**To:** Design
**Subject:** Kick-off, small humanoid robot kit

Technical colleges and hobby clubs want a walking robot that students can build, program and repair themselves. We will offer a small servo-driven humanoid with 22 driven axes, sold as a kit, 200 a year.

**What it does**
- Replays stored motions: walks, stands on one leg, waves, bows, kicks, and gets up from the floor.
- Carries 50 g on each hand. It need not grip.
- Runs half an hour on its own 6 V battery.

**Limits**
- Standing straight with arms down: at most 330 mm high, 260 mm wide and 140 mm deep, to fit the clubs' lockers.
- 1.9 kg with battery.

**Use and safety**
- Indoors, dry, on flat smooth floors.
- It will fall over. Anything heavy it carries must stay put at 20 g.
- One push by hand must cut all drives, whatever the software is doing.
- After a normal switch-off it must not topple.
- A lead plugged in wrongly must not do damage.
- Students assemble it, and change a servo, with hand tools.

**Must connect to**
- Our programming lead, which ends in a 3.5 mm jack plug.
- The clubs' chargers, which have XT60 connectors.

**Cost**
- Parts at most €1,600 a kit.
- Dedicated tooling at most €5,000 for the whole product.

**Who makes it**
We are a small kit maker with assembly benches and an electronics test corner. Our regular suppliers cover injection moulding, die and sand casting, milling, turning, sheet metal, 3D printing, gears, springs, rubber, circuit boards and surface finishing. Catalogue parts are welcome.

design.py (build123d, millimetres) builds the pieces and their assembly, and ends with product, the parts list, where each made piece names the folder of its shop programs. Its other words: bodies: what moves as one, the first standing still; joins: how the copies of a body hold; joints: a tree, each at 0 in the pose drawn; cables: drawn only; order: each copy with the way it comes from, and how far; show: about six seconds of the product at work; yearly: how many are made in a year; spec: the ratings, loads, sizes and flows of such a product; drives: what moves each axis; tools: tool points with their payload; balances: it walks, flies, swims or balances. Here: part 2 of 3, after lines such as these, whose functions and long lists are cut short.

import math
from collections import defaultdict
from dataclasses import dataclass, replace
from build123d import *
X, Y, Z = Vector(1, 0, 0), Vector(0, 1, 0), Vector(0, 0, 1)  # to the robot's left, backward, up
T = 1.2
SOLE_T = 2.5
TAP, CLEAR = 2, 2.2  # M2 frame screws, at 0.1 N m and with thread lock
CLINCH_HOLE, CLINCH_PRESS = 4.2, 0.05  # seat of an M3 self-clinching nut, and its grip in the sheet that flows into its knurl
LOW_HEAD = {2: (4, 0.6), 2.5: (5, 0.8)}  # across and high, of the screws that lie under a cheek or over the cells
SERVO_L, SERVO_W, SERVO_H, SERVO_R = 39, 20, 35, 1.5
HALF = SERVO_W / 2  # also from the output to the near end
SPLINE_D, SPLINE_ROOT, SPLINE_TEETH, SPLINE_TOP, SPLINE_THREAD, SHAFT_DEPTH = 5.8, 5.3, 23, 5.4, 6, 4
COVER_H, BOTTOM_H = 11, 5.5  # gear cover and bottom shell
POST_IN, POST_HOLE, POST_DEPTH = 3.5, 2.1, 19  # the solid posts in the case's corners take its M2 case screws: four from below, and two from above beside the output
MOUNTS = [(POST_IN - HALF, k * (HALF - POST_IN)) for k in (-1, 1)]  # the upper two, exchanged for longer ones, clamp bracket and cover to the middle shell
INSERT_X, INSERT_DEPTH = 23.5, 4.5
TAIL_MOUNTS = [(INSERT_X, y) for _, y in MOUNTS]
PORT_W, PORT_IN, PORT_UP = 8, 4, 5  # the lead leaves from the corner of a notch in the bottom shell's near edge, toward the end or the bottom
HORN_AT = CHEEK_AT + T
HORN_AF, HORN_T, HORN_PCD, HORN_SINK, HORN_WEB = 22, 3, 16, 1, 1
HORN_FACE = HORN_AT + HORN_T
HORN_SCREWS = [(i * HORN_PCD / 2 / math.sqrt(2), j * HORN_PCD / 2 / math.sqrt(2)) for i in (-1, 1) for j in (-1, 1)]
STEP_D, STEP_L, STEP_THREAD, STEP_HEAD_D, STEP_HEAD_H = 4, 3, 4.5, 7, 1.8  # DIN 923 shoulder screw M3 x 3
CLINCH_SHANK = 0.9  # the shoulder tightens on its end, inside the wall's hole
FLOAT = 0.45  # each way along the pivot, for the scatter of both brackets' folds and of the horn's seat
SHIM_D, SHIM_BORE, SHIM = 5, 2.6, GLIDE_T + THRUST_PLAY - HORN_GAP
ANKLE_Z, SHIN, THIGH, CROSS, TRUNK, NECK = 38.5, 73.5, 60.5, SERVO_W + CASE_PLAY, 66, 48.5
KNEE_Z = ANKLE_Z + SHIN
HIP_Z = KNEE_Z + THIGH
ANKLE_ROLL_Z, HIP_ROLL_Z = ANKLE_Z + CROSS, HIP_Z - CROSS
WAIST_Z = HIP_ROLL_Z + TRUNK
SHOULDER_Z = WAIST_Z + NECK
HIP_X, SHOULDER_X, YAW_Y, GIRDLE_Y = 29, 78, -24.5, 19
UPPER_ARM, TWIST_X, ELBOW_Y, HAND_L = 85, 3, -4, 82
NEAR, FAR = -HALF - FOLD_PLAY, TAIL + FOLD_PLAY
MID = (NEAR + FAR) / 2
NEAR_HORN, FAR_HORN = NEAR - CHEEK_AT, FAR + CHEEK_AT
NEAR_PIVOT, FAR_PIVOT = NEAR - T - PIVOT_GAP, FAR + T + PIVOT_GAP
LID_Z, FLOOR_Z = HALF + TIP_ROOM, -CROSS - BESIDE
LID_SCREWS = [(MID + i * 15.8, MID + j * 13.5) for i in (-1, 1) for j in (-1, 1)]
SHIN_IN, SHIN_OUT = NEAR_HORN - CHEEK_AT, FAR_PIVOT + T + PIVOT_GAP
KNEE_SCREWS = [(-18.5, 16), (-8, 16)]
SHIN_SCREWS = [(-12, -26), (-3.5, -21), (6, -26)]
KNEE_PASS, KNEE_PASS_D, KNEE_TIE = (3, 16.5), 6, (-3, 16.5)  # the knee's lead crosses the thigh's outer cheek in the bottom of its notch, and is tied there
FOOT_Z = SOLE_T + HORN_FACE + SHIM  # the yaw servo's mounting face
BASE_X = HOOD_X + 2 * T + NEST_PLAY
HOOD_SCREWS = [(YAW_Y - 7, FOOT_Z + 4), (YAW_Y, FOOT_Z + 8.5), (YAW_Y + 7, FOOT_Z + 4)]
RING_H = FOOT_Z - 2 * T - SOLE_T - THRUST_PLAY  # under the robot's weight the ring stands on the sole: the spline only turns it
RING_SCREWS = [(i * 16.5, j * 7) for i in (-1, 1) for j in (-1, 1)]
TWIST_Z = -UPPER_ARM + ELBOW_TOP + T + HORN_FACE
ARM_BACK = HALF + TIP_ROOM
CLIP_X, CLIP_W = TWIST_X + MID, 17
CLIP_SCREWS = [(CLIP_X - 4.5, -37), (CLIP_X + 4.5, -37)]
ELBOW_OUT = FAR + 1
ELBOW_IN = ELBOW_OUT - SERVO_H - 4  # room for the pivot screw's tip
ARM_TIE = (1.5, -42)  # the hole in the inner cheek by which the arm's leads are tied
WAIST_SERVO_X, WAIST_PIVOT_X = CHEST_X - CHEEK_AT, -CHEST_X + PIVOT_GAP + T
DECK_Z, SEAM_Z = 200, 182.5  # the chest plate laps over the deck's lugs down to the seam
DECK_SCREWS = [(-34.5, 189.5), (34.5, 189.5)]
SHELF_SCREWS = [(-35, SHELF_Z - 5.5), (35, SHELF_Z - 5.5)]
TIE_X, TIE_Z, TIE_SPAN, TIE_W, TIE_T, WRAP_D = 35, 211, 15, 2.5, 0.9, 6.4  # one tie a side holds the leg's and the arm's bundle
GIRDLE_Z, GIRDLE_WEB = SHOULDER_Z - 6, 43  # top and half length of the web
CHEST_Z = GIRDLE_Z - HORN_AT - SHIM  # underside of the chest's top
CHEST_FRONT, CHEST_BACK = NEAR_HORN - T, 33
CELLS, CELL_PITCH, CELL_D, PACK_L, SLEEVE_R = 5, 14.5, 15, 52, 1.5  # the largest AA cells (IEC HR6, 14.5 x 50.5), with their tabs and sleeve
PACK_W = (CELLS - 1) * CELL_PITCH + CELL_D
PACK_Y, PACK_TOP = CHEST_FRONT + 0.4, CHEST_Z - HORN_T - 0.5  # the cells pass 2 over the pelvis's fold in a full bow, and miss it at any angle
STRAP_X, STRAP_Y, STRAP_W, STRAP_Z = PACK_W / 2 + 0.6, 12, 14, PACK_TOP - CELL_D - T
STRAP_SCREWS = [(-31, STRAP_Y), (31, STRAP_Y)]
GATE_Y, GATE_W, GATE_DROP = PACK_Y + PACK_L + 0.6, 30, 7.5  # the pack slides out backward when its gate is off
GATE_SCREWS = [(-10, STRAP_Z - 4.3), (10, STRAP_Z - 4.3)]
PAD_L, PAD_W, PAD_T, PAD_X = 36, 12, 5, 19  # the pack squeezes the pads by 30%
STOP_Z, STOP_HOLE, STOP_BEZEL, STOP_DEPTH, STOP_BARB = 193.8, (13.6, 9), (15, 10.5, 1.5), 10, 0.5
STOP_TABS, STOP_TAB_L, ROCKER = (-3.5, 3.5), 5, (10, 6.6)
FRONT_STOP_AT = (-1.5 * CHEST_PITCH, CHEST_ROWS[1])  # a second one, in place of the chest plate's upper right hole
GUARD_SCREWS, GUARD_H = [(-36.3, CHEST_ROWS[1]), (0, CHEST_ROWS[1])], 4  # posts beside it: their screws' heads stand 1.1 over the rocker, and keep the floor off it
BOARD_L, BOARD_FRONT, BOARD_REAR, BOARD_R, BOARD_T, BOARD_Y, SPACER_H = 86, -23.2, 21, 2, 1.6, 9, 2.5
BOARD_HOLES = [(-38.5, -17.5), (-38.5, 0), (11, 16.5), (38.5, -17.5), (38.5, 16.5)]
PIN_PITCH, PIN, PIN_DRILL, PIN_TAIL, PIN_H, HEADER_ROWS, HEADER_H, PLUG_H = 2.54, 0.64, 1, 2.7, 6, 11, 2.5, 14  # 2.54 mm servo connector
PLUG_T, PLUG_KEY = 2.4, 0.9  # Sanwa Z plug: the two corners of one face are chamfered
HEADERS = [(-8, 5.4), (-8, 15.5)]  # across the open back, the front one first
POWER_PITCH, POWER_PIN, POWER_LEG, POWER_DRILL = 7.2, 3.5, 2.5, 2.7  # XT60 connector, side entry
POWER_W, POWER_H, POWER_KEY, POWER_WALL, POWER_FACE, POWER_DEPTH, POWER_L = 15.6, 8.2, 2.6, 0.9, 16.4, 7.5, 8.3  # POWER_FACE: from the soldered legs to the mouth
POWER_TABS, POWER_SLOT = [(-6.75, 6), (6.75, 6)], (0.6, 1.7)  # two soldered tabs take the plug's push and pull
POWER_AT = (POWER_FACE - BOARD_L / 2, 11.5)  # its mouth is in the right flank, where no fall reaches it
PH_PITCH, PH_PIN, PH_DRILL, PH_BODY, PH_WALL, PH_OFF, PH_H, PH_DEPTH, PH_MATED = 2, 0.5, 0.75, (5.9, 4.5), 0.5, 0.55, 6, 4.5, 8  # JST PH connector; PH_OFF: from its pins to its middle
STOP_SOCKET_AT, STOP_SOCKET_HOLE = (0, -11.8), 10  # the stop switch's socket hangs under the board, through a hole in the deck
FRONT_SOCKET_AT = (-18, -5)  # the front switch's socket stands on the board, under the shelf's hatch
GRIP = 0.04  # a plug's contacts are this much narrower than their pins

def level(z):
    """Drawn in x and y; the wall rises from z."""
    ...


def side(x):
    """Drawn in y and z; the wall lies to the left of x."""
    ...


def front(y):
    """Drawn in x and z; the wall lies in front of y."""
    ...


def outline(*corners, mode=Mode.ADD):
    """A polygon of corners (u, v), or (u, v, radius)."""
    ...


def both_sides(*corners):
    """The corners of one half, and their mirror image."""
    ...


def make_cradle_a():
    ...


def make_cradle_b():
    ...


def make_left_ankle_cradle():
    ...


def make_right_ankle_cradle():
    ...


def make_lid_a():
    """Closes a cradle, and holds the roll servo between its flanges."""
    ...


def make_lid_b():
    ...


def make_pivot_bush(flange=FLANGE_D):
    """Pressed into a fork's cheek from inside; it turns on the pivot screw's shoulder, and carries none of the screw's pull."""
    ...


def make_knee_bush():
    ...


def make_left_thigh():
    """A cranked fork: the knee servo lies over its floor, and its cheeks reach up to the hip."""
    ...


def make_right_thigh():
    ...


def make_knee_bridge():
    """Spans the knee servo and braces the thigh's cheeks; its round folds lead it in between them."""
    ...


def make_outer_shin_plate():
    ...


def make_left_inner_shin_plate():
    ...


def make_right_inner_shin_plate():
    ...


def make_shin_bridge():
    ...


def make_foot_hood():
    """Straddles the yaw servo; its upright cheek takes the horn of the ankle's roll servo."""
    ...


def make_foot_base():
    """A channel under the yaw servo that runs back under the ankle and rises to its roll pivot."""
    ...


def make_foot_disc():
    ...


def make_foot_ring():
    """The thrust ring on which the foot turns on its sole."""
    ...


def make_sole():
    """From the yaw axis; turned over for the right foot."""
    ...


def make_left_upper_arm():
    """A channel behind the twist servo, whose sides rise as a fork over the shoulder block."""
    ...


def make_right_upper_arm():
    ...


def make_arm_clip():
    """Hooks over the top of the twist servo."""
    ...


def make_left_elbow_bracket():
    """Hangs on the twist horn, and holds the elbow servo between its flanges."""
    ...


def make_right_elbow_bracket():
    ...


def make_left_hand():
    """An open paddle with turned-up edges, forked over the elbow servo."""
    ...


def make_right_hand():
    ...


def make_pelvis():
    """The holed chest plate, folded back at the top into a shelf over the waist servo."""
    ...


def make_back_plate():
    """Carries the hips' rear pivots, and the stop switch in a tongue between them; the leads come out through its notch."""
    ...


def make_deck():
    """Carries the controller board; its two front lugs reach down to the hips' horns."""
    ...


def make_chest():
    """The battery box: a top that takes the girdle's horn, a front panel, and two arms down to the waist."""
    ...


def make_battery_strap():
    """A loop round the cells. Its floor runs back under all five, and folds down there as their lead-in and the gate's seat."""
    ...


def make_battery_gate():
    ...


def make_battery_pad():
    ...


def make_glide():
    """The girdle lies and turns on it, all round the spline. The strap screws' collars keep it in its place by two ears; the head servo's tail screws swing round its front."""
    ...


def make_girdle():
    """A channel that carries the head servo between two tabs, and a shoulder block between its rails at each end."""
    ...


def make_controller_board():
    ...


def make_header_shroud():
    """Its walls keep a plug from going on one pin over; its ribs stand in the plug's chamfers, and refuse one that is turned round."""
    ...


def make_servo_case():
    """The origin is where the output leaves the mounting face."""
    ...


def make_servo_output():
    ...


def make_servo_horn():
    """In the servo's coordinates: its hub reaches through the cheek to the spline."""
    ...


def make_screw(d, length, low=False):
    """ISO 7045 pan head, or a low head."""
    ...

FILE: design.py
def make_pivot_screw():
    with BuildPart() as screw:
        with BuildSketch(Plane.XZ):
            tip, head = -STEP_L - STEP_THREAD, STEP_HEAD_D / 2
            outline((0, tip), (1.15, tip), (1.5, tip + 0.35), (1.5, -STEP_L), (STEP_D / 2, -STEP_L), (STEP_D / 2, 0), (head, 0), (head, STEP_HEAD_H, 0.6), (0, STEP_HEAD_H))
        revolve(axis=Axis.Z)
        with BuildSketch(level(STEP_HEAD_H)):
            Rectangle(STEP_HEAD_D + 1, 0.8)
        extrude(amount=-STEP_HEAD_H / 2, mode=Mode.SUBTRACT)
    return screw.part


def make_clinch_nut():
    with BuildPart() as nut:
        with BuildSketch(Plane.XZ):
            shank = (CLINCH_HOLE + CLINCH_PRESS) / 2
            outline((1.5, -CLINCH_SHANK), (shank, -CLINCH_SHANK), (shank, 0), (3.15, 0), (3.15, 1.5), (1.5, 1.5))
        revolve(axis=Axis.Z)
    return nut.part


def make_spacer(outside=4, bore=CLEAR, height=SPACER_H):
    with BuildPart() as spacer:
        with BuildSketch():
            Circle(outside / 2)
            Circle(bore / 2, mode=Mode.SUBTRACT)
        extrude(amount=height)
    return spacer.part


def make_thrust_shim():
    return make_spacer(SHIM_D, SHIM_BORE, SHIM)


def make_cable_tie():
    """Through two holes of the back plate, from its inner face."""
    inner, outer, reach = (TIE_SPAN - TIE_T) / 2, (TIE_SPAN + TIE_T) / 2, T + WRAP_D + 0.4
    with BuildPart() as tie:
        with BuildSketch(side(-TIE_W / 2)):
            outline((-TIE_T, -outer, 0.9), (reach + TIE_T, -outer, 4), (reach + TIE_T, outer, 4), (-TIE_T, outer, 0.9))
            outline((0, -inner), (reach, -inner, 3.1), (reach, inner, 3.1), (0, inner), mode=Mode.SUBTRACT)
        extrude(amount=TIE_W)
        with Locations((0, reach + 2, 0)):
            Box(4.5, 3.5, 4.5)
    return tie.part


def make_lead_tie():
    """Drawn tight into a bundle, which runs along z."""
    bore = WRAP_D / 2 - 0.2
    with BuildPart() as tie:
        with BuildSketch():
            Circle(bore + TIE_T)
            with Locations((bore + 2, 0)):
                Rectangle(3, 3.5)
            Circle(bore, mode=Mode.SUBTRACT)
        extrude(amount=TIE_W / 2, both=True)
    return tie.part


def make_knee_tie():
    """From its hole in the thigh's cheek: it lashes the knee's lead into the bottom of the notch."""
    wide, long = 4.6, 6.8
    with BuildPart() as tie:
        with BuildSketch():
            with Locations((0, (long + TIE_T) / 2)):
                RectangleRounded(wide + 2 * TIE_T, long + 2 * TIE_T, 0.8 + TIE_T)
                RectangleRounded(wide, long, 0.8, mode=Mode.SUBTRACT)
            with Locations((-wide / 2 - 2, 1.8)):
                Rectangle(3, 3.5)
        extrude(amount=TIE_W / 2, both=True)
    return tie.part


def make_battery():
    """The sleeve shrinks round the cells' ends."""
    with BuildPart() as pack:
        with Locations((0, PACK_L / 2, 0)):
            Box((CELLS - 1) * CELL_PITCH, PACK_L - 2 * SLEEVE_R - 1, 0.6 * CELL_D)
        for k in range(CELLS):
            x = (k - (CELLS - 1) / 2) * CELL_PITCH
            with BuildSketch():
                outline((x, 0), (x + CELL_D / 2, 0, SLEEVE_R), (x + CELL_D / 2, PACK_L, SLEEVE_R), (x, PACK_L))
            revolve(axis=Axis((x, 0, 0), Y))
    return pack.part


def make_servo_header():
    with BuildPart() as header:
        Box(3 * PIN_PITCH, HEADER_ROWS * PIN_PITCH, HEADER_H, align=(Align.CENTER, Align.CENTER, Align.MIN))
        with BuildSketch(level(-PIN_TAIL)):
            with GridLocations(PIN_PITCH, PIN_PITCH, 3, HEADER_ROWS):
                Rectangle(PIN, PIN)
        extrude(amount=PIN_TAIL + HEADER_H + PIN_H)
    return header.part


def make_servo_plug():
    long, wide = 3 * PIN_PITCH / 2, PLUG_T / 2
    with BuildPart() as plug:
        with BuildSketch():
            outline(*both_sides((long, -wide), (long, wide - PLUG_KEY), (long - PLUG_KEY, wide)))
        extrude(amount=PLUG_H)
        with BuildSketch():
            with GridLocations(PIN_PITCH, 0, 3, 1):
                Rectangle(PIN - GRIP, PIN - GRIP)
        extrude(amount=7, mode=Mode.SUBTRACT)
    return plug.part


def power_section(inset=0):
    """The two corners on the minus side are chamfered as the key."""
    half, low, high, key = POWER_W / 2 - inset, inset, POWER_H - inset, POWER_KEY - 0.6 * inset
    outline((half, low), (key - half, low), (-half, low + key), (-half, high - key), (key - half, high), (half, high))


def power_pins(diameter):
    with Locations((0, POWER_H / 2)), GridLocations(POWER_PITCH, 0, 2, 1):
        Circle(diameter / 2, mode=Mode.SUBTRACT)


def make_power_socket():
    with BuildPart() as socket:
        with BuildSketch(front(POWER_FACE)):
            power_section()
        extrude(amount=POWER_FACE + 1.9)
        with BuildSketch(front(POWER_FACE)):
            power_section(POWER_WALL)
            power_pins(POWER_PIN)
        extrude(amount=POWER_DEPTH, mode=Mode.SUBTRACT)
        with BuildSketch(level(-PIN_TAIL)):
            with GridLocations(POWER_PITCH, 0, 2, 1):
                Circle(POWER_LEG / 2)
            with Locations(*POWER_TABS):
                Rectangle(0.4, 1.2)
        extrude(amount=PIN_TAIL + POWER_KEY)
    return socket.part


def make_battery_plug():
    """In the socket's coordinates."""
    with BuildPart() as plug:
        with BuildSketch(front(POWER_FACE + POWER_L)):
            power_section()
        extrude(amount=POWER_L)
        with BuildSketch(front(POWER_FACE)):
            power_section(POWER_WALL + 0.1)
            power_pins(POWER_PIN - GRIP)
        extrude(amount=POWER_DEPTH - 0.2)
    return plug.part


def make_stop_switch():
    """From the panel's outer face. A barbed arm at each end springs out behind the panel."""
    (long, wide), end = [size - 0.2 for size in STOP_HOLE], STOP_HOLE[0] / 2
    with BuildPart() as switch:
        with BuildSketch():
            Rectangle(long, wide)
        extrude(amount=-STOP_DEPTH)
        with BuildSketch():
            with GridLocations(long, 0, 2, 1):
                Rectangle(3.2, 5)
        extrude(amount=2 - STOP_DEPTH, mode=Mode.SUBTRACT)
        with BuildSketch(Plane.XZ):
            for k in (-1, 1):
                outline(*[(k * x, z) for x, z in ((end - 0.8, 2 - STOP_DEPTH), (end - 0.1, 2 - STOP_DEPTH), (end - 0.1, -4), (end + STOP_BARB, -T - 0.3), (end + STOP_BARB, -T), (end - 0.8, -T))])
        extrude(amount=2, both=True)
        with BuildSketch():
            RectangleRounded(*STOP_BEZEL[:2], 0.8)
        extrude(amount=STOP_BEZEL[2])
        with BuildSketch(level(STOP_BEZEL[2])):
            Rectangle(*[size + 0.3 for size in ROCKER])
        extrude(amount=-1, mode=Mode.SUBTRACT)
        with BuildSketch(level(-STOP_DEPTH)):
            with Locations(*[(x, 0) for x in STOP_TABS]):
                Rectangle(0.6, 2.8)
        extrude(amount=-STOP_TAB_L)
    return switch.part


def make_stop_rocker():
    """Switched on; a push on its raised end stops the robot."""
    half, floor = ROCKER[0] / 2, STOP_BEZEL[2] - 1
    with BuildPart() as rocker:
        with BuildSketch(Plane.XZ):
            outline((-half, floor), (half, floor), (half, 2, 0.3), (0, 2.5, 12), (-half, 4.5, 0.3))
        extrude(amount=ROCKER[1] / 2, both=True)
    return rocker.part


def ph_section(inset=0, key=0):
    with Locations((0, PH_OFF)):
        Rectangle(*[size - 2 * inset for size in PH_BODY])
    if key:
        with Locations((0, PH_OFF - PH_BODY[1] / 2)):
            Rectangle(key, 1, align=(Align.CENTER, Align.MIN))


def ph_pins(size, mode=Mode.ADD):
    with GridLocations(PH_PITCH, 0, 2, 1):
        Rectangle(size, size, mode=mode)


def make_stop_socket():
    with BuildPart() as socket:
        with BuildSketch():
            ph_section()
        extrude(amount=PH_H)
        with BuildSketch(level(PH_H)):
            ph_section(PH_WALL, key=1.2)
        extrude(amount=-PH_DEPTH, mode=Mode.SUBTRACT)
        with BuildSketch(level(-PIN_TAIL)):
            ph_pins(PH_PIN)
        extrude(amount=PIN_TAIL + PH_H - 1)
    return socket.part


def make_stop_plug():
    """In the socket's coordinates."""
    with BuildPart() as plug:
        with BuildSketch(level(PH_H)):
            ph_section()
        extrude(amount=PH_MATED - PH_H)
        with BuildSketch(level(PH_H)):
            ph_section(PH_WALL + 0.1, key=1)
            ph_pins(PH_PIN - GRIP, Mode.SUBTRACT)
        extrude(amount=0.2 - PH_DEPTH)
    return plug.part


# The skeleton. Angles are from the straight stance; right and left count alike.
# A range is what the joint's own brackets leave free of a servo's 180 degrees. Inside these ranges one limb can still meet
# another (foot and foot, hand and hip, ankle and hip beyond 100 of knee): the stored motions keep them apart

# The legs' metal-geared servo drives the arms too: they lift the body when it gets up from the floor. Only the hips' roll takes a stronger one, in the same case
SERVO = {"Leg servo": {"rated": 0.65, "peak": 1.3, "speed": 550, "amps": 2},  # such servos are sold by stall torque only: rated is half of it
         "Hip servo": {"rated": 0.8, "peak": 1.6, "speed": 430, "amps": 2}}


def servo_kind(joint):
    return "Hip servo" if joint.endswith("hip roll") else "Leg servo"

TRUNK_AXES = [  # name, on, moves, at, axis, range, angle as drawn
    ("waist", "pelvis", "chest", (0, 0, WAIST_Z), X, (-6, 30), 0),
    ("girdle turn", "chest", "girdle", (0, GIRDLE_Y, GIRDLE_Z), Z, (-60, 60), 3),
]
LIMB_AXES = [  # the same for the left side; angles as drawn left and right
    ("shoulder roll", "girdle", "shoulder", (SHOULDER_X, 0, SHOULDER_Z), -Y, (-5, 150), (15, 17)),
    ("shoulder pitch", "shoulder", "upper arm", (SHOULDER_X, 0, SHOULDER_Z - CROSS), -X, (-50, 120), (-2, 0)),
    ("arm twist", "upper arm", "forearm", (SHOULDER_X + TWIST_X, 0, SHOULDER_Z - CROSS + TWIST_Z), Z, (-90, 90), (3, -1)),
    ("elbow", "forearm", "hand", (SHOULDER_X, ELBOW_Y, SHOULDER_Z - CROSS - UPPER_ARM), -X, (-20, 155), (3, -4)),
    ("hip roll", "pelvis", "hip", (HIP_X, 0, HIP_ROLL_Z), -Y, (-25, 60), (-14, 18.5)),
    ("hip pitch", "hip", "thigh", (HIP_X, 0, HIP_Z), -X, (-30, 90), (16, 27)),
    ("knee", "thigh", "shin", (HIP_X, 0, KNEE_Z), X, (-5, 120), (25.5, 51.5)),
    ("ankle pitch", "shin", "ankle", (HIP_X, 0, ANKLE_Z), -X, (-60, 60), (17, 28)),
    ("ankle roll", "ankle", "foot", (HIP_X, 0, ANKLE_ROLL_Z), Y, (-35, 35), (-18, 18)),
    ("foot yaw", "foot", "sole", (HIP_X, YAW_Y, FOOT_Z), Z, (-45, 45), (10, -2)),
]
SIDES = {"left": 1, "right": -1}


def sided(hand, name):
    return name if name in ("pelvis", "chest", "girdle") else f"{hand} {name}"


AXES = TRUNK_AXES + [(sided(hand, name), sided(hand, on), sided(hand, moves), (k * at[0], *at[1:]), Vector(axis.X, k * axis.Y, k * axis.Z), span, angles[k < 0])
                     for hand, k in SIDES.items() for name, on, moves, at, axis, span, angles in LIMB_AXES]
DRAWN = {name: angle for name, *_, angle in AXES}


def stance():
    """Where each link stands in mid-stride, with the left sole flat on the floor."""
    pose = {"pelvis": Location()}
    for _, on, moves, at, axis, _, angle in AXES:
        pose[moves] = pose[on] * Pos(*at) * Location((0, 0, 0), tuple(axis), angle) * Pos(*at).inverse()
    floor = Rot(0, 0, DRAWN["left foot yaw"]) * pose["left sole"].inverse()
    return {link: floor * place for link, place in pose.items()}


POSE = stance()


@dataclass(frozen=True)
class Frame:
    """A place on a link, in the straight stance. On the right side its axes are a mirror image."""
    link: str
    origin: Vector
    x: Vector
    y: Vector
    z: Vector

    def along(self, way):
        way = Vector(way)
        return self.x * way.X + self.y * way.Y + self.z * way.Z

    def at(self, origin=(0, 0, 0), x=X, z=Z):
        return Frame(self.link, self.origin + self.along(origin), self.along(x), self.along(z.cross(x)), self.along(z))

    def facing(self, origin, z):
        return self.at(origin, X if abs(z.X) < 0.5 else Y, z)

    def on(self, link):
        return replace(self, link=link)

    @property
    def mirrored(self):
        return self.x.cross(self.y).dot(self.z) < 0

    @property
    def unhanded(self):
        """For a piece that is symmetric from side to side."""
        return replace(self, x=-self.x) if self.mirrored else self

    @property
    def location(self):
        return POSE[self.link] * Location(Plane(self.origin, x_dir=self.x, z_dir=self.z))

    def point(self, local=(0, 0, 0)):
        return (POSE[self.link] * Pos(self.origin + self.along(local))).position

    def way(self, local):
        return self.point(local) - self.point()


def frame(hand, link, origin=(0, 0, 0)):
    return Frame(sided(hand, link), Vector(), X * SIDES[hand], Y, Z).at(origin)


# Building the kit: each copy gets its place, its link and its step of the order

PLACES, BODIES, JOINS, SERVOS, DRIVES = defaultdict(list), {link: [] for link in POSE}, [], {}, {}


def copy_of(piece, place):
    """piece: a name, or the names of its two hands."""
    piece = piece if isinstance(piece, str) else piece[place.mirrored]
    PLACES[piece].append(place.location)
    BODIES[place.link].append(name := f"{piece}-{len(PLACES[piece])}")
    return name


def step(names, place=None, way=None, travel=0):
    return {"put": names, **({"from": place.way(way), "travel": travel} if place else {})}


def put(piece, place, way=None, travel=0):
    return step([copy_of(piece, place)], way and place, way, travel)


def group(name, steps, place, way, travel):
    return [{"group": name, "steps": steps}, step(["@" + name], place, way, travel)]


def screws(size, place, spots, out, travel=12, low=False):
    """Screws whose heads bear at the spots and face the way out."""
    return step([copy_of(f"{'Low-head screw' if low else 'Screw'} {size}", place.facing(spot, out)) for spot in spots], place, out, travel)


def clinch_nut(bracket, seat):
    """seat: on the bracket's inner face, with z outward."""
    nut = put("Clinch nut", seat.facing((0, 0, 0), -Z), Z, 2)
    JOINS.append([nut["put"][0], bracket["put"][0], "press"])  # clinched: the sheet flows into the nut's knurl and groove
    return nut


def servo(joint, seat, driven, path):
    """seat: its mounting face, z along the output and x toward the motor. driven: the link that its horn turns."""
    SERVOS[joint] = seat
    DRIVES[joint] = [copy_of(f"{servo_kind(joint)} case", seat), copy_of(f"{servo_kind(joint)} output", seat.on(driven))]
    return {"put": DRIVES[joint], "path": [seat.way(move) for move in path]}


def mounting(seat, plates=1):
    return screws("M2x18", seat, [(*m, plates * T) for m in MOUNTS], Z, travel=20, low=True)


def tail_screws(seat, inserts=TAIL_MOUNTS):
    """They are plated yellow, like the brackets"""
    return step([copy_of("Tail screw", seat.facing((*m, T), Z)) for m in inserts], seat, Z, 12)


def shim(seat, way):
    return put("Thrust shim", seat.at((0, 0, SPLINE_TOP)), way, 8)


FORKED = [(0, 0, -T - 0.1), (-45, 0, 0)]  # a servo's way out from between two walls
LIFTED = [(0, 0, -45)]


def centre_screw(seat, low=False):
    return screws("M2.5x6", seat, [(0, 0, SPLINE_TOP + HORN_WEB)], Z, low=low)


def horn(seat, low=False):
    """Put on from outside the cheek. Low heads lie sunk in its face."""
    return [put("Servo horn", seat, Z, 8), screws("M2x4", seat, [(*s, HORN_FACE - HORN_SINK) for s in HORN_SCREWS], Z, low=low), centre_screw(seat, low)]


def face_horn(seat, low=False):
    """Screwed face down on its plate before it meets the servo."""
    return [put("Servo horn", seat, -Z, 8), screws("M2x5", seat, [(*s, HORN_AT) for s in HORN_SCREWS], -Z, low=low)]


def bush(fork, seat, piece="Pivot bush"):
    """fork: the step that puts the piece whose cheek takes it."""
    cheek = fork["put"][0]
    pressed = put(piece, seat.at((0, 0, T + FLOAT)).on(next(link for link in BODIES if cheek in BODIES[link])), -Z, 4)
    JOINS.append([pressed["put"][0], cheek, "press"])
    return pressed


def pivot_screw(seat):
    """Tightened steel on steel against its nut, at 0.5 N m and with thread lock; it leaves bush and cheek free."""
    return put("Pivot screw", seat.at((0, 0, CLINCH_SHANK + STEP_L)), Z, 12)


def block(name, place, roll, pitch, cradle_of, lid_place, seats):
    """Two crossed servos. roll, pitch: (joint, driven link); seats: of the roll servo and its pivot, then of the pitch servo and its pivot."""
    roll_seat, roll_pivot, pitch_seat, pitch_pivot = seats
    lower, upper = put(*cradle_of), put(("Lid A", "Lid B"), lid_place)
    lid = [upper, clinch_nut(upper, roll_pivot), servo(roll[0], roll_seat, roll[1], FORKED), mounting(roll_seat),
           tail_screws(lid_place.at((0, FAR, 0), X, Y), TAIL_MOUNTS[:1])]
    return [lower, clinch_nut(lower, pitch_pivot), servo(pitch[0], pitch_seat, pitch[1], FORKED), mounting(pitch_seat), tail_screws(pitch_seat),
            *group(f"{name} lid", lid, place, -Y, 50), screws("M2x3", place, [(*s, LID_Z + 2 * T) for s in LID_SCREWS], Z)]


def leg_block(hand, link, place, roll, pitch, cradle_of, inner, outer):
    seats = [place.at((0, NEAR, 0), X, -Y), place.facing((0, FAR, 0), Y), place.at((inner, 0, -CROSS), Y, -X), place.facing((outer, 0, -CROSS), X)]
    lid_place = replace(place.at((0, 2 * MID, 0)), y=-place.y)
    return block(sided(hand, link), place, *[(sided(hand, j), sided(hand, d)) for j, d in (roll, pitch)], cradle_of, lid_place, seats), seats


def build_foot(hand, roll_pivot):
    foot, sole = frame(hand, "foot", (HIP_X, 0, 0)), sided(hand, "sole")
    seat, disc = foot.at((0, YAW_Y, FOOT_Z), -Y, -Z), foot.at((0, YAW_Y, FOOT_Z - 2 * T))
    plate, shimmed = foot.on(sole).at((0, YAW_Y, SOLE_T / 2), X, Z * SIDES[hand]), seat.on(sole).at((0, 0, SHIM))
    base = put("Foot base", foot.unhanded)
    return [base, bush(base, roll_pivot), servo(sided(hand, "foot yaw"), seat, sole, LIFTED), put("Foot disc", disc.unhanded, -Z, 10), mounting(seat, plates=2),
            put("Foot ring", disc.at((0, 0, -RING_H)), -Z, 10), screws("M2x5", disc, [(*s, T) for s in RING_SCREWS], Z), put("Foot hood", foot.unhanded, Z, 45),
            *[screws("M2x3", foot, [(k * BASE_X, *s) for s in HOOD_SCREWS], X * k) for k in (-1, 1)],
            *group(f"{sole} and horn", [put("Sole", plate), *face_horn(shimmed, low=True), shim(seat.on(sole), -Z)], foot, -Z, 12), centre_screw(shimmed)]


def build_leg(hand):
    """Its steps, and the seats by which it hangs in the pelvis."""
    thigh, shin = (frame(hand, link, (HIP_X, 0, KNEE_Z)) for link in ("thigh", "shin"))
    foot, ankle = frame(hand, "foot"), frame(hand, "ankle", (HIP_X, 0, ANKLE_ROLL_Z))
    hip = replace(frame(hand, "hip", (HIP_X, 0, HIP_ROLL_Z)), z=-Z)
    hip_steps, (hip_roll, hip_roll_pivot, hip_pitch, hip_pitch_pivot) = leg_block(
        hand, "hip", hip, ("hip roll", "pelvis"), ("hip pitch", "thigh"), (("Cradle A", "Cradle B"), replace(hip.at((2 * MID, 0, 0)), x=-hip.x)), NEAR, FAR)
    ankle_steps, (ankle_roll, ankle_roll_pivot, ankle_pitch, ankle_pitch_pivot) = leg_block(
        hand, "ankle", ankle, ("ankle roll", "foot"), ("ankle pitch", "shin"), (("Left ankle cradle", "Right ankle cradle"), ankle), NEAR_HORN, FAR_PIVOT)
    knee, knee_pivot = thigh.at((NEAR_HORN, 0, 0), -Y, -X), thigh.facing((FAR_PIVOT, 0, 0), X)
    fork = put(("Left thigh", "Right thigh"), thigh)
    thigh_steps = [fork, clinch_nut(fork, knee_pivot), servo(sided(hand, "knee"), knee, shin.link, [(0, 0, -SPLINE_TOP - 0.2), (45, 0, 0)]), mounting(knee), tail_screws(knee),
                   put("Knee bridge", thigh.at(((NEAR_HORN + FAR_PIVOT) / 2, 0, 0)).unhanded, Vector(0, -0.6, 0.8), 35),
                   screws("M2x3", thigh, [(NEAR_HORN - T, *s) for s in KNEE_SCREWS], -X), screws("M2x3", thigh, [(FAR_PIVOT + T, *s) for s in KNEE_SCREWS], X), bush(fork, hip_pitch_pivot)]
    ankle_steps += [*group(foot.link, build_foot(hand, ankle_roll_pivot), foot, -Z, 50), *horn(ankle_roll.on(foot.link)), pivot_screw(ankle_roll_pivot)]
    inner_plate = [put(("Left inner shin plate", "Right inner shin plate"), shin.at((SHIN_IN - T / 2, 0, 0))), put("Shin bridge", shin.at(((SHIN_IN + SHIN_OUT) / 2, 0, 0)).unhanded, X * SIDES[hand], 10),
                   screws("M2x3", shin, [(SHIN_IN - T, *s) for s in SHIN_SCREWS], -X)]
    plate = put("Outer shin plate", shin.at((SHIN_OUT + T / 2, 0, 0)).unhanded)
    outer_plate = [plate, bush(plate, knee_pivot, "Knee bush"), bush(plate, ankle_pitch_pivot)]
    steps = [*hip_steps, *group(thigh.link, thigh_steps, thigh, -Z, 55), *horn(hip_pitch.on(thigh.link)), pivot_screw(hip_pitch_pivot),
             *group(f"{shin.link}, inner half", inner_plate, shin, -X, 60), *horn(knee.on(shin.link)),
             *group(ankle.link, ankle_steps, shin, X, 90), *horn(ankle_pitch.on(shin.link)),
             *group(f"{shin.link}, outer half", outer_plate, shin, X, 10), screws("M2x3", shin, [(SHIN_OUT + T, *s) for s in SHIN_SCREWS], X),
             pivot_screw(knee_pivot), pivot_screw(ankle_pitch_pivot)]
    return steps, hip_roll, hip_roll_pivot


def build_arm(hand):
    """Its steps, and the seats by which it hangs in the girdle."""
    shoulder, upper = frame(hand, "shoulder", (SHOULDER_X, 0, SHOULDER_Z)), frame(hand, "upper arm", (SHOULDER_X, 0, SHOULDER_Z - CROSS))
    forearm, paddle = (frame(hand, link, (SHOULDER_X, ELBOW_Y, SHOULDER_Z - CROSS - UPPER_ARM)) for link in ("forearm", "hand"))
    seats = roll, roll_pivot, pitch, pitch_pivot = [shoulder.at((0, FAR, 0), X, Y), shoulder.facing((0, NEAR, 0), -Y), shoulder.at((FAR, 0, -CROSS), Y, X), shoulder.facing((NEAR, 0, -CROSS), -X)]
    twist, elbow, elbow_pivot = upper.at((TWIST_X, 0, TWIST_Z), X, -Z), forearm.at((ELBOW_OUT, 0, 0), Y, X), forearm.facing((ELBOW_IN, 0, 0), -X)
    channel, bracket, fork = put(("Left upper arm", "Right upper arm"), upper), put(("Left elbow bracket", "Right elbow bracket"), forearm), put(("Left hand", "Right hand"), paddle)
    arm = [channel, servo(sided(hand, "arm twist"), twist, forearm.link, [(0, 0, -6), (0, 25, 0)]), mounting(twist), tail_screws(twist, TAIL_MOUNTS[:1]),
           put("Arm clip", upper.at((CLIP_X, 0, 0)).unhanded, Z, 15), screws("M2x3", upper, [(x, ARM_BACK + 2 * T, z) for x, z in CLIP_SCREWS], Y),
           *group(forearm.link, [bracket, clinch_nut(bracket, elbow_pivot), *face_horn(twist.on(forearm.link))], upper, -Z, 12), centre_screw(twist.on(forearm.link)),
           servo(sided(hand, "elbow"), elbow, paddle.link, FORKED), mounting(elbow), tail_screws(elbow, TAIL_MOUNTS[1:]),
           *group(paddle.link, [fork, bush(fork, elbow_pivot)], paddle, -Z, 30), *horn(elbow.on(paddle.link)), pivot_screw(elbow_pivot), bush(channel, pitch_pivot)]
    steps = [*block(shoulder.link, shoulder, (sided(hand, "shoulder roll"), "girdle"), (sided(hand, "shoulder pitch"), upper.link), (("Cradle A", "Cradle B"), shoulder), shoulder, seats),
             *group(upper.link, arm, upper, -Z, 30), *horn(pitch.on(upper.link)), pivot_screw(pitch_pivot)]
    return steps, roll, roll_pivot

PELVIS, CHEST, GIRDLE = (frame("left", link) for link in ("pelvis", "chest", "girdle"))
BOARD = PELVIS.at((0, BOARD_Y, DECK_Z + SPACER_H))
SOCKETS, POWER_PLUG = [BOARD.at((*h, BOARD_T), Y) for h in HEADERS], BOARD.at((*POWER_AT, BOARD_T), Y)
STOP, STOP_PLUG = PELVIS.at((0, FAR_PIVOT + T, STOP_Z), X, Y), BOARD.at((*STOP_SOCKET_AT, 0), -X, -Z)
FRONT_STOP, FRONT_PLUG = PELVIS.at((FRONT_STOP_AT[0], CHEST_FRONT - T, FRONT_STOP_AT[1]), -X, -Y), BOARD.at((*FRONT_SOCKET_AT, BOARD_T))
PLUGS = [socket.at((0, (k - (HEADER_ROWS - 1) / 2) * PIN_PITCH, HEADER_H)) for socket in SOCKETS for k in range(HEADER_ROWS)]


def build_deck():
    board = put("Controller board", BOARD)
    sockets, shrouds = [*[copy_of("Servo header", s) for s in SOCKETS], copy_of("Power socket", POWER_PLUG)], [copy_of("Header shroud", s) for s in SOCKETS]
    under, over = [put("Stop socket", plug, Z, 5) for plug in (STOP_PLUG, FRONT_PLUG)]
    JOINS.extend([copy, "Controller board-1", how] for names, how in ((sockets + under["put"] + over["put"], "solder"), (shrouds, "glue")) for copy in names)
    return [put("Deck", PELVIS), step([copy_of("Board spacer", BOARD.at((*h, -SPACER_H))) for h in BOARD_HOLES], BOARD, Z, 5),
            *group("controller", [board, step(sockets, BOARD, Z, 5), under, over, *[step([shroud], BOARD, Z, 10) for shroud in shrouds]], BOARD, Z, 10), screws("M2x6", BOARD, [(*h, BOARD_T) for h in BOARD_HOLES], Z)]


def stop_switch():
    """One snapped in from behind and one from the front, with their leads soldered on. The rear one's plug goes up through the deck, the front one's down onto the board."""
    steps = []
    for k, (stop, socket, panel) in enumerate([(STOP, STOP_PLUG, "Back plate-1"), (FRONT_STOP, FRONT_PLUG, "Pelvis-1")], 1):
        switch, plug = [copy_of("Stop switch", stop), copy_of("Stop rocker", stop)], put("Stop plug", socket, Z, 8)
        JOINS.extend([[switch[0], panel, "snap"], [plug["put"][0], f"Stop socket-{k}", "press"]])  # the plug is held by spring contacts, and pulled off by hand
        steps += [step(switch, stop, Z, 20), plug]
    posts = [copy_of("Guard spacer", PELVIS.at((x, CHEST_FRONT - T, z), X, -Y)) for x, z in GUARD_SCREWS]
    return [*steps, step(posts, PELVIS, -Y, 10), screws("M2x6", PELVIS, [(x, CHEST_FRONT - T - GUARD_H, z) for x, z in GUARD_SCREWS], -Y)]


def plug_in():
    """From straight above, through the shelf's hatch, while girdle and arms still lie beside on their leads.
    On the finished robot a full bow lifts the battery off the hatch, and plugs and fuse are pulled from behind."""
    plugs = [copy_of("Servo plug", place) for place in PLUGS]
    JOINS.extend([plug, f"Servo header-{k // HEADER_ROWS + 1}", "press"] for k, plug in enumerate(plugs))  # held by spring contacts, and pulled off by hand
    return [step(plugs[row::HEADER_ROWS], BOARD, Z, 25) for row in range(HEADER_ROWS)]


def power_up():
    """The pack goes in last, from behind, and comes out the same way."""
    power = put("Battery plug", POWER_PLUG, Y, 9)
    JOINS.append([power["put"][0], "Power socket-1", "press"])  # held by spring contacts, and pulled off by hand
    return [put("Battery", CHEST.at((0, PACK_Y, PACK_TOP - CELL_D / 2)), Y, 60), put("Battery gate", CHEST, Y, 10), screws("M2x3", CHEST, [(x, GATE_Y + T, z) for x, z in GATE_SCREWS], Y), power]


def build_robot():
    legs, arms = {hand: build_leg(hand) for hand in SIDES}, {hand: build_arm(hand) for hand in SIDES}
    waist, waist_pivot = PELVIS.at((WAIST_SERVO_X, 0, WAIST_Z), Y, X), PELVIS.facing((WAIST_PIVOT_X, 0, WAIST_Z), -X)
    head = GIRDLE.at((0, GIRDLE_Y, GIRDLE_Z), -Y, -Z)
    shell, back, box, beam = put("Pelvis", PELVIS), put("Back plate", PELVIS), put("Chest", CHEST), put("Girdle", GIRDLE)
    order = [shell, clinch_nut(shell, waist_pivot), servo("waist", waist, "chest", [(0, 0, -6), (0, -30, 0)]), mounting(waist), tail_screws(waist, TAIL_MOUNTS[1:]),
             {"group": "deck", "steps": build_deck()}, {"put": ["@deck"], "path": [PELVIS.way(Y * 2), PELVIS.way(Z * -70)]},  # up, then forward, so that the jack enters its hole
             screws("M2x3", PELVIS, [(x, CHEST_FRONT - T, z) for x, z in DECK_SCREWS], -Y),
             *group("back plate", [back, *[bush(back, pivot) for _, _, pivot in legs.values()]], PELVIS, Y, 10),
             screws("M2x3", PELVIS, [(x, FAR_PIVOT + T, z) for x, z in DECK_SCREWS + SHELF_SCREWS], Y), *stop_switch()]
    for hand, (steps, roll, pivot) in legs.items():
        order += [*group(f"{hand} leg", steps, PELVIS, -Z, 60), *horn(roll.on("pelvis")), pivot_screw(pivot)]
    girdle = [beam, servo("girdle turn", head, "chest", LIFTED), mounting(head), tail_screws(head), *[bush(beam, pivot) for _, _, pivot in arms.values()]]
    pads = [copy_of("Battery pad", CHEST.at((k * PAD_X, STRAP_Y, CHEST_Z - PAD_T))) for k in (-1, 1)]
    JOINS.extend([pad, "Chest-1", "glue"] for pad in pads)  # self-adhesive
    chest = [box, put("Glide", CHEST.at((0, 0, CHEST_Z + T)), Z, 5), *group("girdle", girdle, CHEST, Z, 15), shim(head.on("chest"), Z),
             *horn(head.on("chest").at((0, 0, SHIM)), low=True), step(pads, CHEST, -Z, 10),
             put("Battery strap", CHEST, -Z, 45), screws("M2x4", CHEST, [(*s, CHEST_Z - T) for s in STRAP_SCREWS], -Z, travel=25, low=True), bush(box, waist_pivot)]
    order += [*plug_in(), *group("chest", chest, CHEST, Z, 30), *horn(waist.on("chest")), pivot_screw(waist_pivot)]
    for hand, (steps, roll, pivot) in arms.items():
        order += [*group(f"{hand} arm", steps, GIRDLE, X * SIDES[hand], 40), *horn(roll.on("girdle")), pivot_screw(pivot)]
    return order


BUILD = build_robot()


# Wiring. A route is a list of (frame, point), or of (frame, point, way) where a lead's three wires must lie side by side along that way.

WIRE_D, POWER_D = 1.3, 2.8  # AWG 24 and AWG 14
WIRES = {-1: "black plastic", 0: "#d8385a plastic", 1: "#3f5fd8 plastic"}  # ground, supply and pulse, side by side in a servo's lead
KNEE_JOINS = 3  # the point of the leg's bundle at which the knee's lead comes in, between two lengths of wrap; below it the bundle hangs free, and loops when the knee folds
LIMB_NAMES = [name for name, *_ in LIMB_AXES]
CHANNELS = [channel for trunk, names in (("waist", LIMB_NAMES[:5]), ("girdle turn", LIMB_NAMES[5:]))  # the plugs from left to right, on the front header and then on the rear one
            for channel in (trunk, *[f"left {name}" for name in names], *[f"right {name}" for name in names[::-1]])]


def course(route):
    """The link, place and heading at each point."""
    points = [place.point(at) for place, at, *_ in route]
    ways = [(b - a).normalized() for a, b in zip(points, points[1:])]
    ways = [ways[0], *[(a + b).normalized() for a, b in zip(ways, ways[1:])], ways[-1]]
    return [[place.link, point, way] for (place, *_), point, way in zip(route, points, ways)]


def cable(d, finish, route):
    return {"d": d, "finish": finish, "through": course(route)}


def lead(joint, loose, bundle=()):
    """Three wires from a servo's port, by their loose run and through what is left of their bundle, to their plug."""
    k = CHANNELS.index(joint)
    strand = Vector(1.2, 0, 0).rotate(Axis((0, 0, 0), (0.3, 0.8, 0.5)), 60 * k)
    plug, x = PLUGS[k], PLUGS[k].origin.X
    port = (SERVOS[joint], (PORT_IN - HALF - WIRE_D / 2, 0, PORT_UP - SERVO_H - WIRE_D / 2))
    if joint == "waist":
        arch = [(plug, (-4.5, 0, PLUG_H + 6.5))]
    elif k < HEADER_ROWS:
        arch = [(PELVIS, (x, 38, 220)), (PELVIS, (x, 32, 228)), (plug, (4.5, 0, PLUG_H + 8))]
    else:
        arch = [(PELVIS, (x, 35, 216)), (plug, (4.8, 0, PLUG_H + 4.5))]
    route = [port, *loose, *[(place, Vector(at) + strand) for place, at in bundle], *arch, (plug, (0, 0, PLUG_H + 1)), (plug, (0, 0, PLUG_H))]
    spine = course(route)
    spread, pins = [SERVOS[joint].way(Y * WIRE_D)], plug.way(X * PIN_PITCH)
    for (place, _, *lying), (_, _, way) in zip(route[1:-2], spine[1:]):
        aside = place.way(*lying) if lying else spread[-1]
        spread.append((aside - way * aside.dot(way)).normalized() * WIRE_D)
    spread = [aside * math.copysign(1, spread[-1].dot(pins)) for aside in spread] + [pins] * 2
    return [{"d": WIRE_D, "finish": finish, "through": [[link, point + aside * pole, way] for (link, point, way), aside in zip(spine, spread)]} for pole, finish in WIRES.items()]


def limb_routes(hand):
    """The two wrapped bundles, and each lead's run. A lead crosses the plane of its fork's cheek where the cheek never comes."""
    pelvis, chest = frame(hand, "pelvis"), frame(hand, "chest")
    foot, ankle, shin, thigh, hip = (frame(hand, link, (HIP_X, 0, z)) for link, z in (("foot", 0), ("ankle", ANKLE_Z), ("shin", KNEE_Z), ("thigh", KNEE_Z), ("hip", HIP_Z)))
    shoulder, upper = (frame(hand, link, (SHOULDER_X, 0, SHOULDER_Z - CROSS)) for link in ("shoulder", "upper arm"))
    forearm = frame(hand, "forearm", (SHOULDER_X, ELBOW_Y, SHOULDER_Z - CROSS - UPPER_ARM))
    tied = [[(pelvis, (x, FAR_PIVOT + T + WRAP_D / 2 + out, TIE_Z + k * WRAP_D / 2)) for x, out in ((TIE_X + 7, 1), (TIE_X - 4, 0.3))] for k in (-1, 1)]
    across = [[(pelvis, (11, y, z))] * (hand == "left") for y, z in ((38, 209), (41, 214))]
    leg = [(shin, (50, 3, -74)), (shin, (49, 2, -66)), (shin, (47, -6, -42)), (thigh, (45, 27, 34)), (hip, (52, 39, -11)), (pelvis, (60, 43, 200)), *tied[0], *across[0]]
    arm = [(chest, (56, -4, 236)), (pelvis, (57, -11, 216)), (pelvis, (57, -13, 200)), (pelvis, (58, -1, 190)), (pelvis, (62, 19, 190)), (pelvis, (77, 34, 194)), (pelvis, (76, 44, 206)), (pelvis, (60, 42, 214)),
           *tied[1], *across[1]]  # its loop is the slack for waist, girdle and shoulder together
    held = (NEAR_PIVOT - T / 2, ARM_TIE[0] - 5.6, ARM_TIE[1])
    under_arm = [(upper, (-18, -7, -18)), (shoulder, (-19, -9, 0)), (chest, (57, -5, 245))]
    runs = {
        "foot yaw": ([(foot, (2.5, -13, 41.5)), (foot, (9, -12, 40.5), -Z), (foot, (16.5, -13, 33)), (foot, (28, -16, 25)), (foot, (42, -10, 23)), (shin, (50, 1, -85))], leg),
        "ankle roll": ([(ankle, (-10.5, 23.5, 21.5)), (ankle, (-14, 28.5, 20.5)), (ankle, (-10.5, 41.5, 18)), (ankle, (18, 45.5, 0)), (ankle, (44.5, 40, 3)), (shin, (50, 6, -83.5))], leg),
        "ankle pitch": ([(ankle, (20, -8, -0.5)), (ankle, (24.5, -10.5, -1.5)), (ankle, (36.5, -11.5, -3)), (ankle, (45, -9.5, -7.5)), (shin, (50, -2.5, -80.5))], leg),
        # Up between the servo and the outer cheek, and out through its tie, 3 clear of shin and hip at any angle
        "knee": ([(thigh, (22, 7, 1.5)), (thigh, (24.5, 6.5, 4)), (thigh, (26.5, 4.5, 9)), (thigh, (FAR_PIVOT + T / 2, KNEE_PASS[0] - 0.8, KNEE_PASS[1]), Y), (thigh, (39.5, 3.5, 23.5)), (thigh, (43.5, 9, 28)),
                  (thigh, (45, 21, 33))], leg[KNEE_JOINS + 1:]),
        # Out of the servo's bottom and back inside the cradle, whose wall guards it from the deck's lug and the thigh
        "hip pitch": ([(hip, (23.9, -7.3, -1.1)), (hip, (25.9, -6.8, -2.2)), (hip, (27.2, -5.5, -3.3)), (hip, (27.7, -3.8, -4.2)), (hip, (27, 4, -7)), (hip, (27, 18, -6)), (hip, (27, 27, -10)),
                       (hip, (36.5, 27.5, -18)), (hip, (47.5, 31.5, -19))], leg[KNEE_JOINS + 1:]),
        "hip roll": ([(hip, (-8.5, 23.5, -20)), (hip, (-12.5, 29, -18.5)), (hip, (-13, 36, -14)), (hip, (0, 43, -6)), (hip, (30, 46, 4))], leg[KNEE_JOINS + 2:]),
        "elbow": ([(forearm, (-5.5, -9, 1.5)), (forearm, (-7.5, -10, 4.5)), (forearm, (-7.5, -11.5, 13.5)), (forearm, (-6.5, -4, 16.5)), (forearm, (-12, 0.5, 16.5)), (forearm, (-18, -2.5, 17)), (forearm, (-19, -16, 18)),
                   (upper, (-19, -21, -57)), (upper, (-14, -7, -52)), (upper, Vector(held) - X * 0.7), *under_arm], arm),
        "arm twist": ([(upper, (-6, -1, -31)), (upper, (-8.5, -3.5, -28)), (upper, (-12.5, -7, -24)), *under_arm], arm),
        "shoulder pitch": ([(shoulder, (-3.5, -10.5, 1.5)), (shoulder, (-6, -13, 5.5)), (shoulder, (-10, -10.5, 13.5)), (shoulder, (-17, -9.5, 13.5)), (chest, (55.5, -6.5, 249))], arm),
        "shoulder roll": ([(shoulder, (-10.5, -2.5, 21.5)), (shoulder, (-17.5, -2.5, 20.5)), (chest, (56, -3, 246.5))], arm),
    }
    return leg, arm, runs


def limb_wiring(hand):
    leg, arm, runs = limb_routes(hand)
    wraps = [course(leg)[:KNEE_JOINS + 1], course(leg)[KNEE_JOINS:], course(arm)]  # spiral wrap, not a conductor
    return [*[wire for joint, run in runs.items() for wire in lead(f"{hand} {joint}", *run)], *[{"d": WRAP_D, "finish": "black plastic", "through": wrap} for wrap in wraps]]


def battery_lead(pole, finish):
    y, z, x, end = 31 + pole * 1.6, PACK_TOP - CELL_D / 2, pole * POWER_PITCH / 2, POWER_FACE + POWER_L
    return cable(POWER_D, finish, [(CHEST, (-PACK_W / 2, y, z)), (CHEST, (-46, y, z)), (CHEST, (-56, y + 2, z - 7)), (PELVIS, (-55, 33 + pole * 2, 226)),
                                   (POWER_PLUG, (x + 3, end + 8, POWER_H / 2 + 9)), (POWER_PLUG, (x, end + 2, POWER_H / 2 + 0.3)), (POWER_PLUG, (x, end, POWER_H / 2))])


def stop_lead(pole):
    """AWG 24, from its tab of the stop switch to the plug under the board."""
    x, pin = STOP_TABS[pole > 0], -pole * PH_PITCH / 2
    return cable(WIRE_D, "red plastic", [(STOP, (x, 0, -STOP_DEPTH - STOP_TAB_L)), (STOP, (x, 0.5, -STOP_DEPTH - STOP_TAB_L - 4.5)), (STOP_PLUG, (2 * pin, 5, PH_MATED + 6.5)),
                                         (STOP_PLUG, (pin, 1.5, PH_MATED + 5)), (STOP_PLUG, (pin, 0, PH_MATED + 2)), (STOP_PLUG, (pin, 0, PH_MATED))])


def front_stop_lead(pole):
    """AWG 24, from its tab of the front switch to the plug on the board."""
    x, pin = STOP_TABS[pole > 0], -pole * PH_PITCH / 2
    bends = [(-11, -1.2, 14.3), (-6.5, 1, 13), (-2.6, 0.6, 12.4)] if pole > 0 else [(-4.3, -1.6, 15.6), (-1, 0.2, 16.4), (1, 0, 13.2)]
    return cable(WIRE_D, "red plastic", [(FRONT_STOP, (x, 0, -STOP_DEPTH - STOP_TAB_L)), *[(FRONT_PLUG, bend) for bend in bends],
                                         (FRONT_PLUG, (pin, 0, PH_MATED + 2)), (FRONT_PLUG, (pin, 0, PH_MATED))])


CABLES = [
    *limb_wiring("left"), *limb_wiring("right"),
    *lead("girdle turn", [(GIRDLE, (2.5, 31, 292.5)), (GIRDLE, (8.5, 37, 289.5)), (GIRDLE, (34, 39, 274)), (CHEST, (42, 42, 248)), (PELVIS, (32, 46, 224)), (PELVIS, (14, 42, 216))]),
    *lead("waist", [(PELVIS, (7, -9, 218)), (PELVIS, (1.5, -8, 219)), (PELVIS, (-0.5, -3.5, 221)), (PELVIS, (4, 3, 224))]),
    battery_lead(1, "red plastic"), battery_lead(-1, "black plastic"), stop_lead(1), stop_lead(-1), front_stop_lead(1), front_stop_lead(-1),
]


def tie_up(hand):
    """A tie holds both bundles to the back plate; one holds the elbow's lead to the upper arm, and one the knee's to the thigh. The rest keep the wrap shut."""
    leg, arm, _ = limb_routes(hand)
    upper = frame(hand, "upper arm", (SHOULDER_X + NEAR_PIVOT - T / 2, ARM_TIE[0] - WRAP_D / 2, SHOULDER_Z - CROSS + ARM_TIE[1]))
    thigh = frame(hand, "thigh", (HIP_X + FAR_PIVOT + T / 2, KNEE_TIE[0], KNEE_Z + KNEE_TIE[1]))
    ties = [copy_of("Cable tie", PELVIS.at((SIDES[hand] * TIE_X, FAR_PIVOT, TIE_Z))), copy_of("Lead tie", upper.at(x=-X)), copy_of("Knee tie", thigh.at(z=Z * SIDES[hand]))]
    JOINS.extend([[ties[0], "Back plate-1", "tie"], [ties[1], f"{hand.title()} upper arm-1", "linked"], [ties[2], f"{hand.title()} thigh-1", "linked"]])  # locked by the ratchet in its head
    for link, point, way in (course(leg)[1], course(leg)[KNEE_JOINS], course(arm)[1]):
        ring = POSE[link].inverse() * Location(Plane(point, x_dir=way * way.Y - Y, z_dir=way))
        ties.append(copy_of("Lead tie", Frame(link, ring.position, ring.x_axis.direction, ring.y_axis.direction, ring.z_axis.direction)))
    return {"put": ties, "in_place": "tied"}


ORDER = [*BUILD, *[tie_up(hand) for hand in SIDES], *power_up()]


def limb(hand, **angles):
    return {f"{hand} {name.replace('_', ' ')}": angle for name, angle in angles.items()}


def limbs(**angles):
    return limb("left", **angles) | limb("right", **angles)


# Both soles are flat on the floor in these three poses. Parked, it squats with its hip blocks 0.5 over its ankle blocks and its weight between their lids' screws:
# when the servos go limp it settles on them, and no joint has anything to hold
STAND = dict.fromkeys(DRAWN, 0) | limbs(hip_pitch=25, knee=40, ankle_pitch=20, shoulder_roll=15, elbow=30)
LEAN = STAND | limb("left", hip_roll=-19, ankle_roll=-19, shoulder_roll=70, elbow=70) | limb("right", hip_roll=19, ankle_roll=19, shoulder_pitch=30, elbow=70)
PARK = STAND | limbs(hip_pitch=63, knee=117.5, ankle_pitch=54.5, shoulder_roll=12, shoulder_pitch=-10, elbow=20)

# Seconds and angles. Every run starts and ends parked. It rises, leans over its left sole, steps through mid-stride, lifts a knee, waves, bows and kicks, sets its foot down and squats.
# Its arms weigh toward the stance side, with bent elbows, so every held pose asks less than the rated torques. Mid-stride asks the most of the hip's roll, about 0.69 of its 0.8 N m, and is only passed through.
RISE = [(1, STAND), (0.5, LEAN), (0.5, DRAWN)]
ROUTINE = [
    *RISE,
    (0.9, {"girdle turn": -25, **limb("right", hip_roll=26, hip_pitch=68, knee=100, ankle_pitch=32, shoulder_pitch=45, shoulder_roll=12, elbow=70),
           **limb("left", hip_roll=-17, ankle_roll=-21, hip_pitch=20, ankle_pitch=13, shoulder_roll=75, shoulder_pitch=-10, elbow=75)}),
    (0.9, {"girdle turn": 10, **limb("right", foot_yaw=20, hip_roll=30, ankle_roll=10, shoulder_pitch=60, shoulder_roll=10, arm_twist=-40, elbow=80),
           **limb("left", hip_pitch=21, ankle_pitch=12, shoulder_roll=115, shoulder_pitch=20, arm_twist=60, elbow=80)}),
    (0.6, {**limb("left", arm_twist=-40, elbow=45), **limb("right", arm_twist=-10, elbow=100)}),
    (0.6, {**limb("left", arm_twist=60, elbow=80), **limb("right", arm_twist=-40, elbow=70)}),
    (1, {"waist": 22, "girdle turn": 30, **limb("right", hip_roll=26, ankle_roll=18, hip_pitch=70, knee=25, ankle_pitch=-15, foot_yaw=0, shoulder_roll=35, shoulder_pitch=70, arm_twist=0, elbow=60),
         **limb("left", hip_pitch=40, knee=45, ankle_pitch=13, foot_yaw=-5, shoulder_roll=45, shoulder_pitch=-30, arm_twist=0, elbow=45)}),
    (0.5, {"waist": 5, **limb("right", hip_pitch=52, knee=82, ankle_pitch=30), **limb("left", hip_pitch=30, ankle_pitch=23)}),
    (0.5, LEAN),
    (0.5, STAND),
    (1, PARK),
]


def copies(name, piece):
    return [place * piece for place in PLACES[name]]


if __name__ == "__main__":
    assembly = Compound(children=[
        *copies("Pelvis", make_pelvis()),  # Pelvis
        *copies("Back plate", make_back_plate()),  # Back plate
        *copies("Deck", make_deck()),  # Deck
        *copies("Chest", make_chest()),  # Chest
        *copies("Battery strap", make_battery_strap()),  # Battery strap
        *copies("Battery gate", make_battery_gate()),  # Battery gate
        *copies("Battery pad", make_battery_pad()),  # Battery pad
        *copies("Girdle", make_girdle()),  # Girdle
        *copies("Cradle A", make_cradle_a()),  # Cradle A
        *copies("Cradle B", make_cradle_b()),  # Cradle B
        *copies("Left ankle cradle", make_left_ankle_cradle()),  # Left ankle cradle
        *copies("Right ankle cradle", make_right_ankle_cradle()),  # Right ankle cradle
        *copies("Lid A", make_lid_a()),  # Lid A
        *copies("Lid B", make_lid_b()),  # Lid B
        *copies("Left thigh", make_left_thigh()),  # Left thigh
        *copies("Right thigh", make_right_thigh()),  # Right thigh
        *copies("Knee bridge", make_knee_bridge()),  # Knee bridge
        *copies("Left inner shin plate", make_left_inner_shin_plate()),  # Left inner shin plate
        *copies("Right inner shin plate", make_right_inner_shin_plate()),  # Right inner shin plate
        *copies("Outer shin plate", make_outer_shin_plate()),  # Outer shin plate
        *copies("Shin bridge", make_shin_bridge()),  # Shin bridge
        *copies("Foot hood", make_foot_hood()),  # Foot hood
        *copies("Foot base", make_foot_base()),  # Foot base
        *copies("Foot disc", make_foot_disc()),  # Foot disc
        *copies("Foot ring", make_foot_ring()),  # Foot ring
        *copies("Sole", make_sole()),  # Sole
        *copies("Left upper arm", make_left_upper_arm()),  # Left upper arm
        *copies("Right upper arm", make_right_upper_arm()),  # Right upper arm
        *copies("Arm clip", make_arm_clip()),  # Arm clip
        *copies("Left elbow bracket", make_left_elbow_bracket()),  # Left elbow bracket
        *copies("Right elbow bracket", make_right_elbow_bracket()),  # Right elbow bracket
        *copies("Left hand", make_left_hand()),  # Left hand
        *copies("Right hand", make_right_hand()),  # Right hand
        *copies("Pivot bush", make_pivot_bush()),  # Pivot bush
        *copies("Knee bush", make_knee_bush()),  # Knee bush
        *copies("Glide", make_glide()),  # Glide
        *copies("Controller board", make_controller_board()),  # Controller board
        *copies("Header shroud", make_header_shroud()),  # Header shroud
        *copies("Leg servo case", make_servo_case()),  # Leg servo case
        *copies("Leg servo output", make_servo_output()),  # Leg servo output
        *copies("Hip servo case", make_servo_case()),  # Hip servo case
        *copies("Hip servo output", make_servo_output()),  # Hip servo output
        *copies("Servo horn", make_servo_horn()),  # Servo horn
        *copies("Battery", make_battery()),  # Battery
        *copies("Servo header", make_servo_header()),  # Servo header
        *copies("Servo plug", make_servo_plug()),  # Servo plug
        *copies("Power socket", make_power_socket()),  # Power socket
        *copies("Battery plug", make_battery_plug()),  # Battery plug
        *copies("Stop switch", make_stop_switch()),  # Stop switch
        *copies("Stop rocker", make_stop_rocker()),  # Stop rocker
        *copies("Stop socket", make_stop_socket()),  # Stop socket
        *copies("Stop plug", make_stop_plug()),  # Stop plug
        *copies("Board spacer", make_spacer()),  # Board spacer
        *copies("Guard spacer", make_spacer(height=GUARD_H)),  # Guard spacer
        *copies("Thrust shim", make_thrust_shim()),  # Thrust shim
        *copies("Cable tie", make_cable_tie()),  # Cable tie
        *copies("Lead tie", make_lead_tie()),  # Lead tie
        *copies("Knee tie", make_knee_tie()),  # Knee tie
        *copies("Clinch nut", make_clinch_nut()),  # Clinch nut
        *copies("Screw M2x3", make_screw(2, 3)),  # Screw M2x3
        *copies("Screw M2x4", make_screw(2, 4)),  # Screw M2x4
        *copies("Screw M2x5", make_screw(2, 5)),  # Screw M2x5
        *copies("Screw M2x6", make_screw(2, 6)),  # Screw M2x6
        *copies("Screw M2.5x6", make_screw(2.5, 6)),  # Screw M2.5x6
        *copies("Low-head screw M2x4", make_screw(2, 4, low=True)),  # Low-head screw M2x4
        *copies("Low-head screw M2x5", make_screw(2, 5, low=True)),  # Low-head screw M2x5
        *copies("Low-head screw M2x18", make_screw(2, 18, low=True)),  # Low-head screw M2x18
        *copies("Low-head screw M2.5x6", make_screw(2.5, 6, low=True)),  # Low-head screw M2.5x6
        *copies("Tail screw", make_screw(2, 4, low=True)),  # Tail screw
        *copies("Pivot screw", make_pivot_screw()),  # Pivot screw
    ])


def made(name, material, finish):
    return {name: {"folder": name.lower().replace(" ", "_"), "material": material, "finish": finish}}


def servo_pieces(kind, name, grams, output):
    threads = [(m, COVER_H, POST_DEPTH) for m in MOUNTS] + [(m, 0, INSERT_DEPTH) for m in TAIL_MOUNTS]
    return {f"{kind} case": {"bought": name, "finish": "black plastic", "material": "PA6-GF30", "grams": grams - 1,
                             "threads": [{"male": False, "d": TAP, "pitch": 0.4, "from": [*m, -first], "to": [*m, -last]} for m, first, last in threads]},
            f"{kind} output": {"bought": name, "finish": output[1], "material": output[0], "grams": 1,
                               "threads": [{"male": False, "d": 2.5, "pitch": 0.45, "from": [0, 0, SPLINE_TOP], "to": [0, 0, SPLINE_TOP - SPLINE_THREAD]}]}}


def low_head_screw(d, pitch, length, grams):
    return {f"Low-head screw M{d}x{length}": {"bought": f"low-head screw M{d}x{length}, head {LOW_HEAD[d][0]} x {LOW_HEAD[d][1]}", "finish": "blackened steel", "material": "steel", "grams": grams,
                                              "threads": [{"male": True, "d": d, "pitch": pitch, "from": [0, 0, 0], "to": [0, 0, -length]}]}}


CASE = "earless case with four M2 case screws from below and two from above"
ROCKER_SWITCH = "snap-in rocker switch KCD11, on-off, 3 A, 15 x 10.5"
BRACKETS = ["Pelvis", "Back plate", "Deck", "Chest", "Battery strap", "Battery gate", "Girdle", "Cradle A", "Cradle B", "Left ankle cradle", "Right ankle cradle", "Lid A", "Lid B",
            "Left thigh", "Right thigh", "Knee bridge", "Left inner shin plate", "Right inner shin plate", "Outer shin plate", "Shin bridge", "Foot hood", "Foot base", "Foot disc", "Sole",
            "Left upper arm", "Right upper arm", "Arm clip", "Left elbow bracket", "Right elbow bracket", "Left hand", "Right hand"]

product = {
    "name": "Humanoid robot",
    "yearly": 200,
    "balances": True,
    "pieces": {
        **{k: v for name in BRACKETS for k, v in made(name, "aluminium 5052-H32", "#c9a32e anodised").items()},
        **made("Pivot bush", "acetal (POM)", "white plastic"),
        **made("Knee bush", "acetal (POM)", "white plastic"),
        **made("Foot ring", "acetal (POM)", "#8a8d92 plastic"),
        **made("Glide", "acetal (POM)", "black plastic"),
        **made("Header shroud", "resin", "black plastic"),
        **made("Battery pad", "foam", "black foam"),
        **made("Controller board", "FR4", "green"),
        **servo_pieces("Leg servo", f"digital robot servo 6 V 1.3 N m 0.11 s, 2 A at stall, metal gears, two ball bearings, {CASE}, two M2 brass inserts at the tail", 60, ("brass C360", "brass")),
        **servo_pieces("Hip servo", f"digital robot servo 6 V 1.6 N m 0.14 s, 2 A at stall, steel gears, two ball bearings, {CASE}, two M2 brass inserts at the tail", 60, ("steel", "steel")),
        "Servo horn": {"bought": "octagonal servo horn 22 mm, 23 teeth", "finish": "black plastic", "material": "PA6-GF30", "grams": 1.4},
        "Battery": {"bought": "NiMH battery pack 5 x AA, 6 V 2300 mAh, high drain, with AWG 14 leads", "finish": "#2f7fe0 plastic", "material": "steel", "grams": 145},
        "Servo header": {"bought": "pin header 3 x 11, 2.54 mm, 3 A a pin", "finish": "black plastic", "material": "brass C260", "grams": 2.5},
        "Servo plug": {"bought": "keyed servo plug, 3 poles, 2.54 mm", "finish": "#2a4fb0 plastic", "material": "PA6", "grams": 0.4},
        "Power socket": {"bought": "keyed connector XT60PW-M, 2 poles, 30 A, 60 A peak, 1000 matings", "finish": "white plastic", "material": "PA6", "grams": 4.5},
        "Battery plug": {"bought": "keyed plug XT60-F, 2 poles, 30 A, 60 A peak, 1000 matings", "finish": "white plastic", "material": "PA6", "grams": 3.5},
        "Stop switch": {"bought": ROCKER_SWITCH, "finish": "black plastic", "material": "PA6", "grams": 1.5},
        "Stop rocker": {"bought": ROCKER_SWITCH, "finish": "red plastic", "material": "PA6", "grams": 0.3},
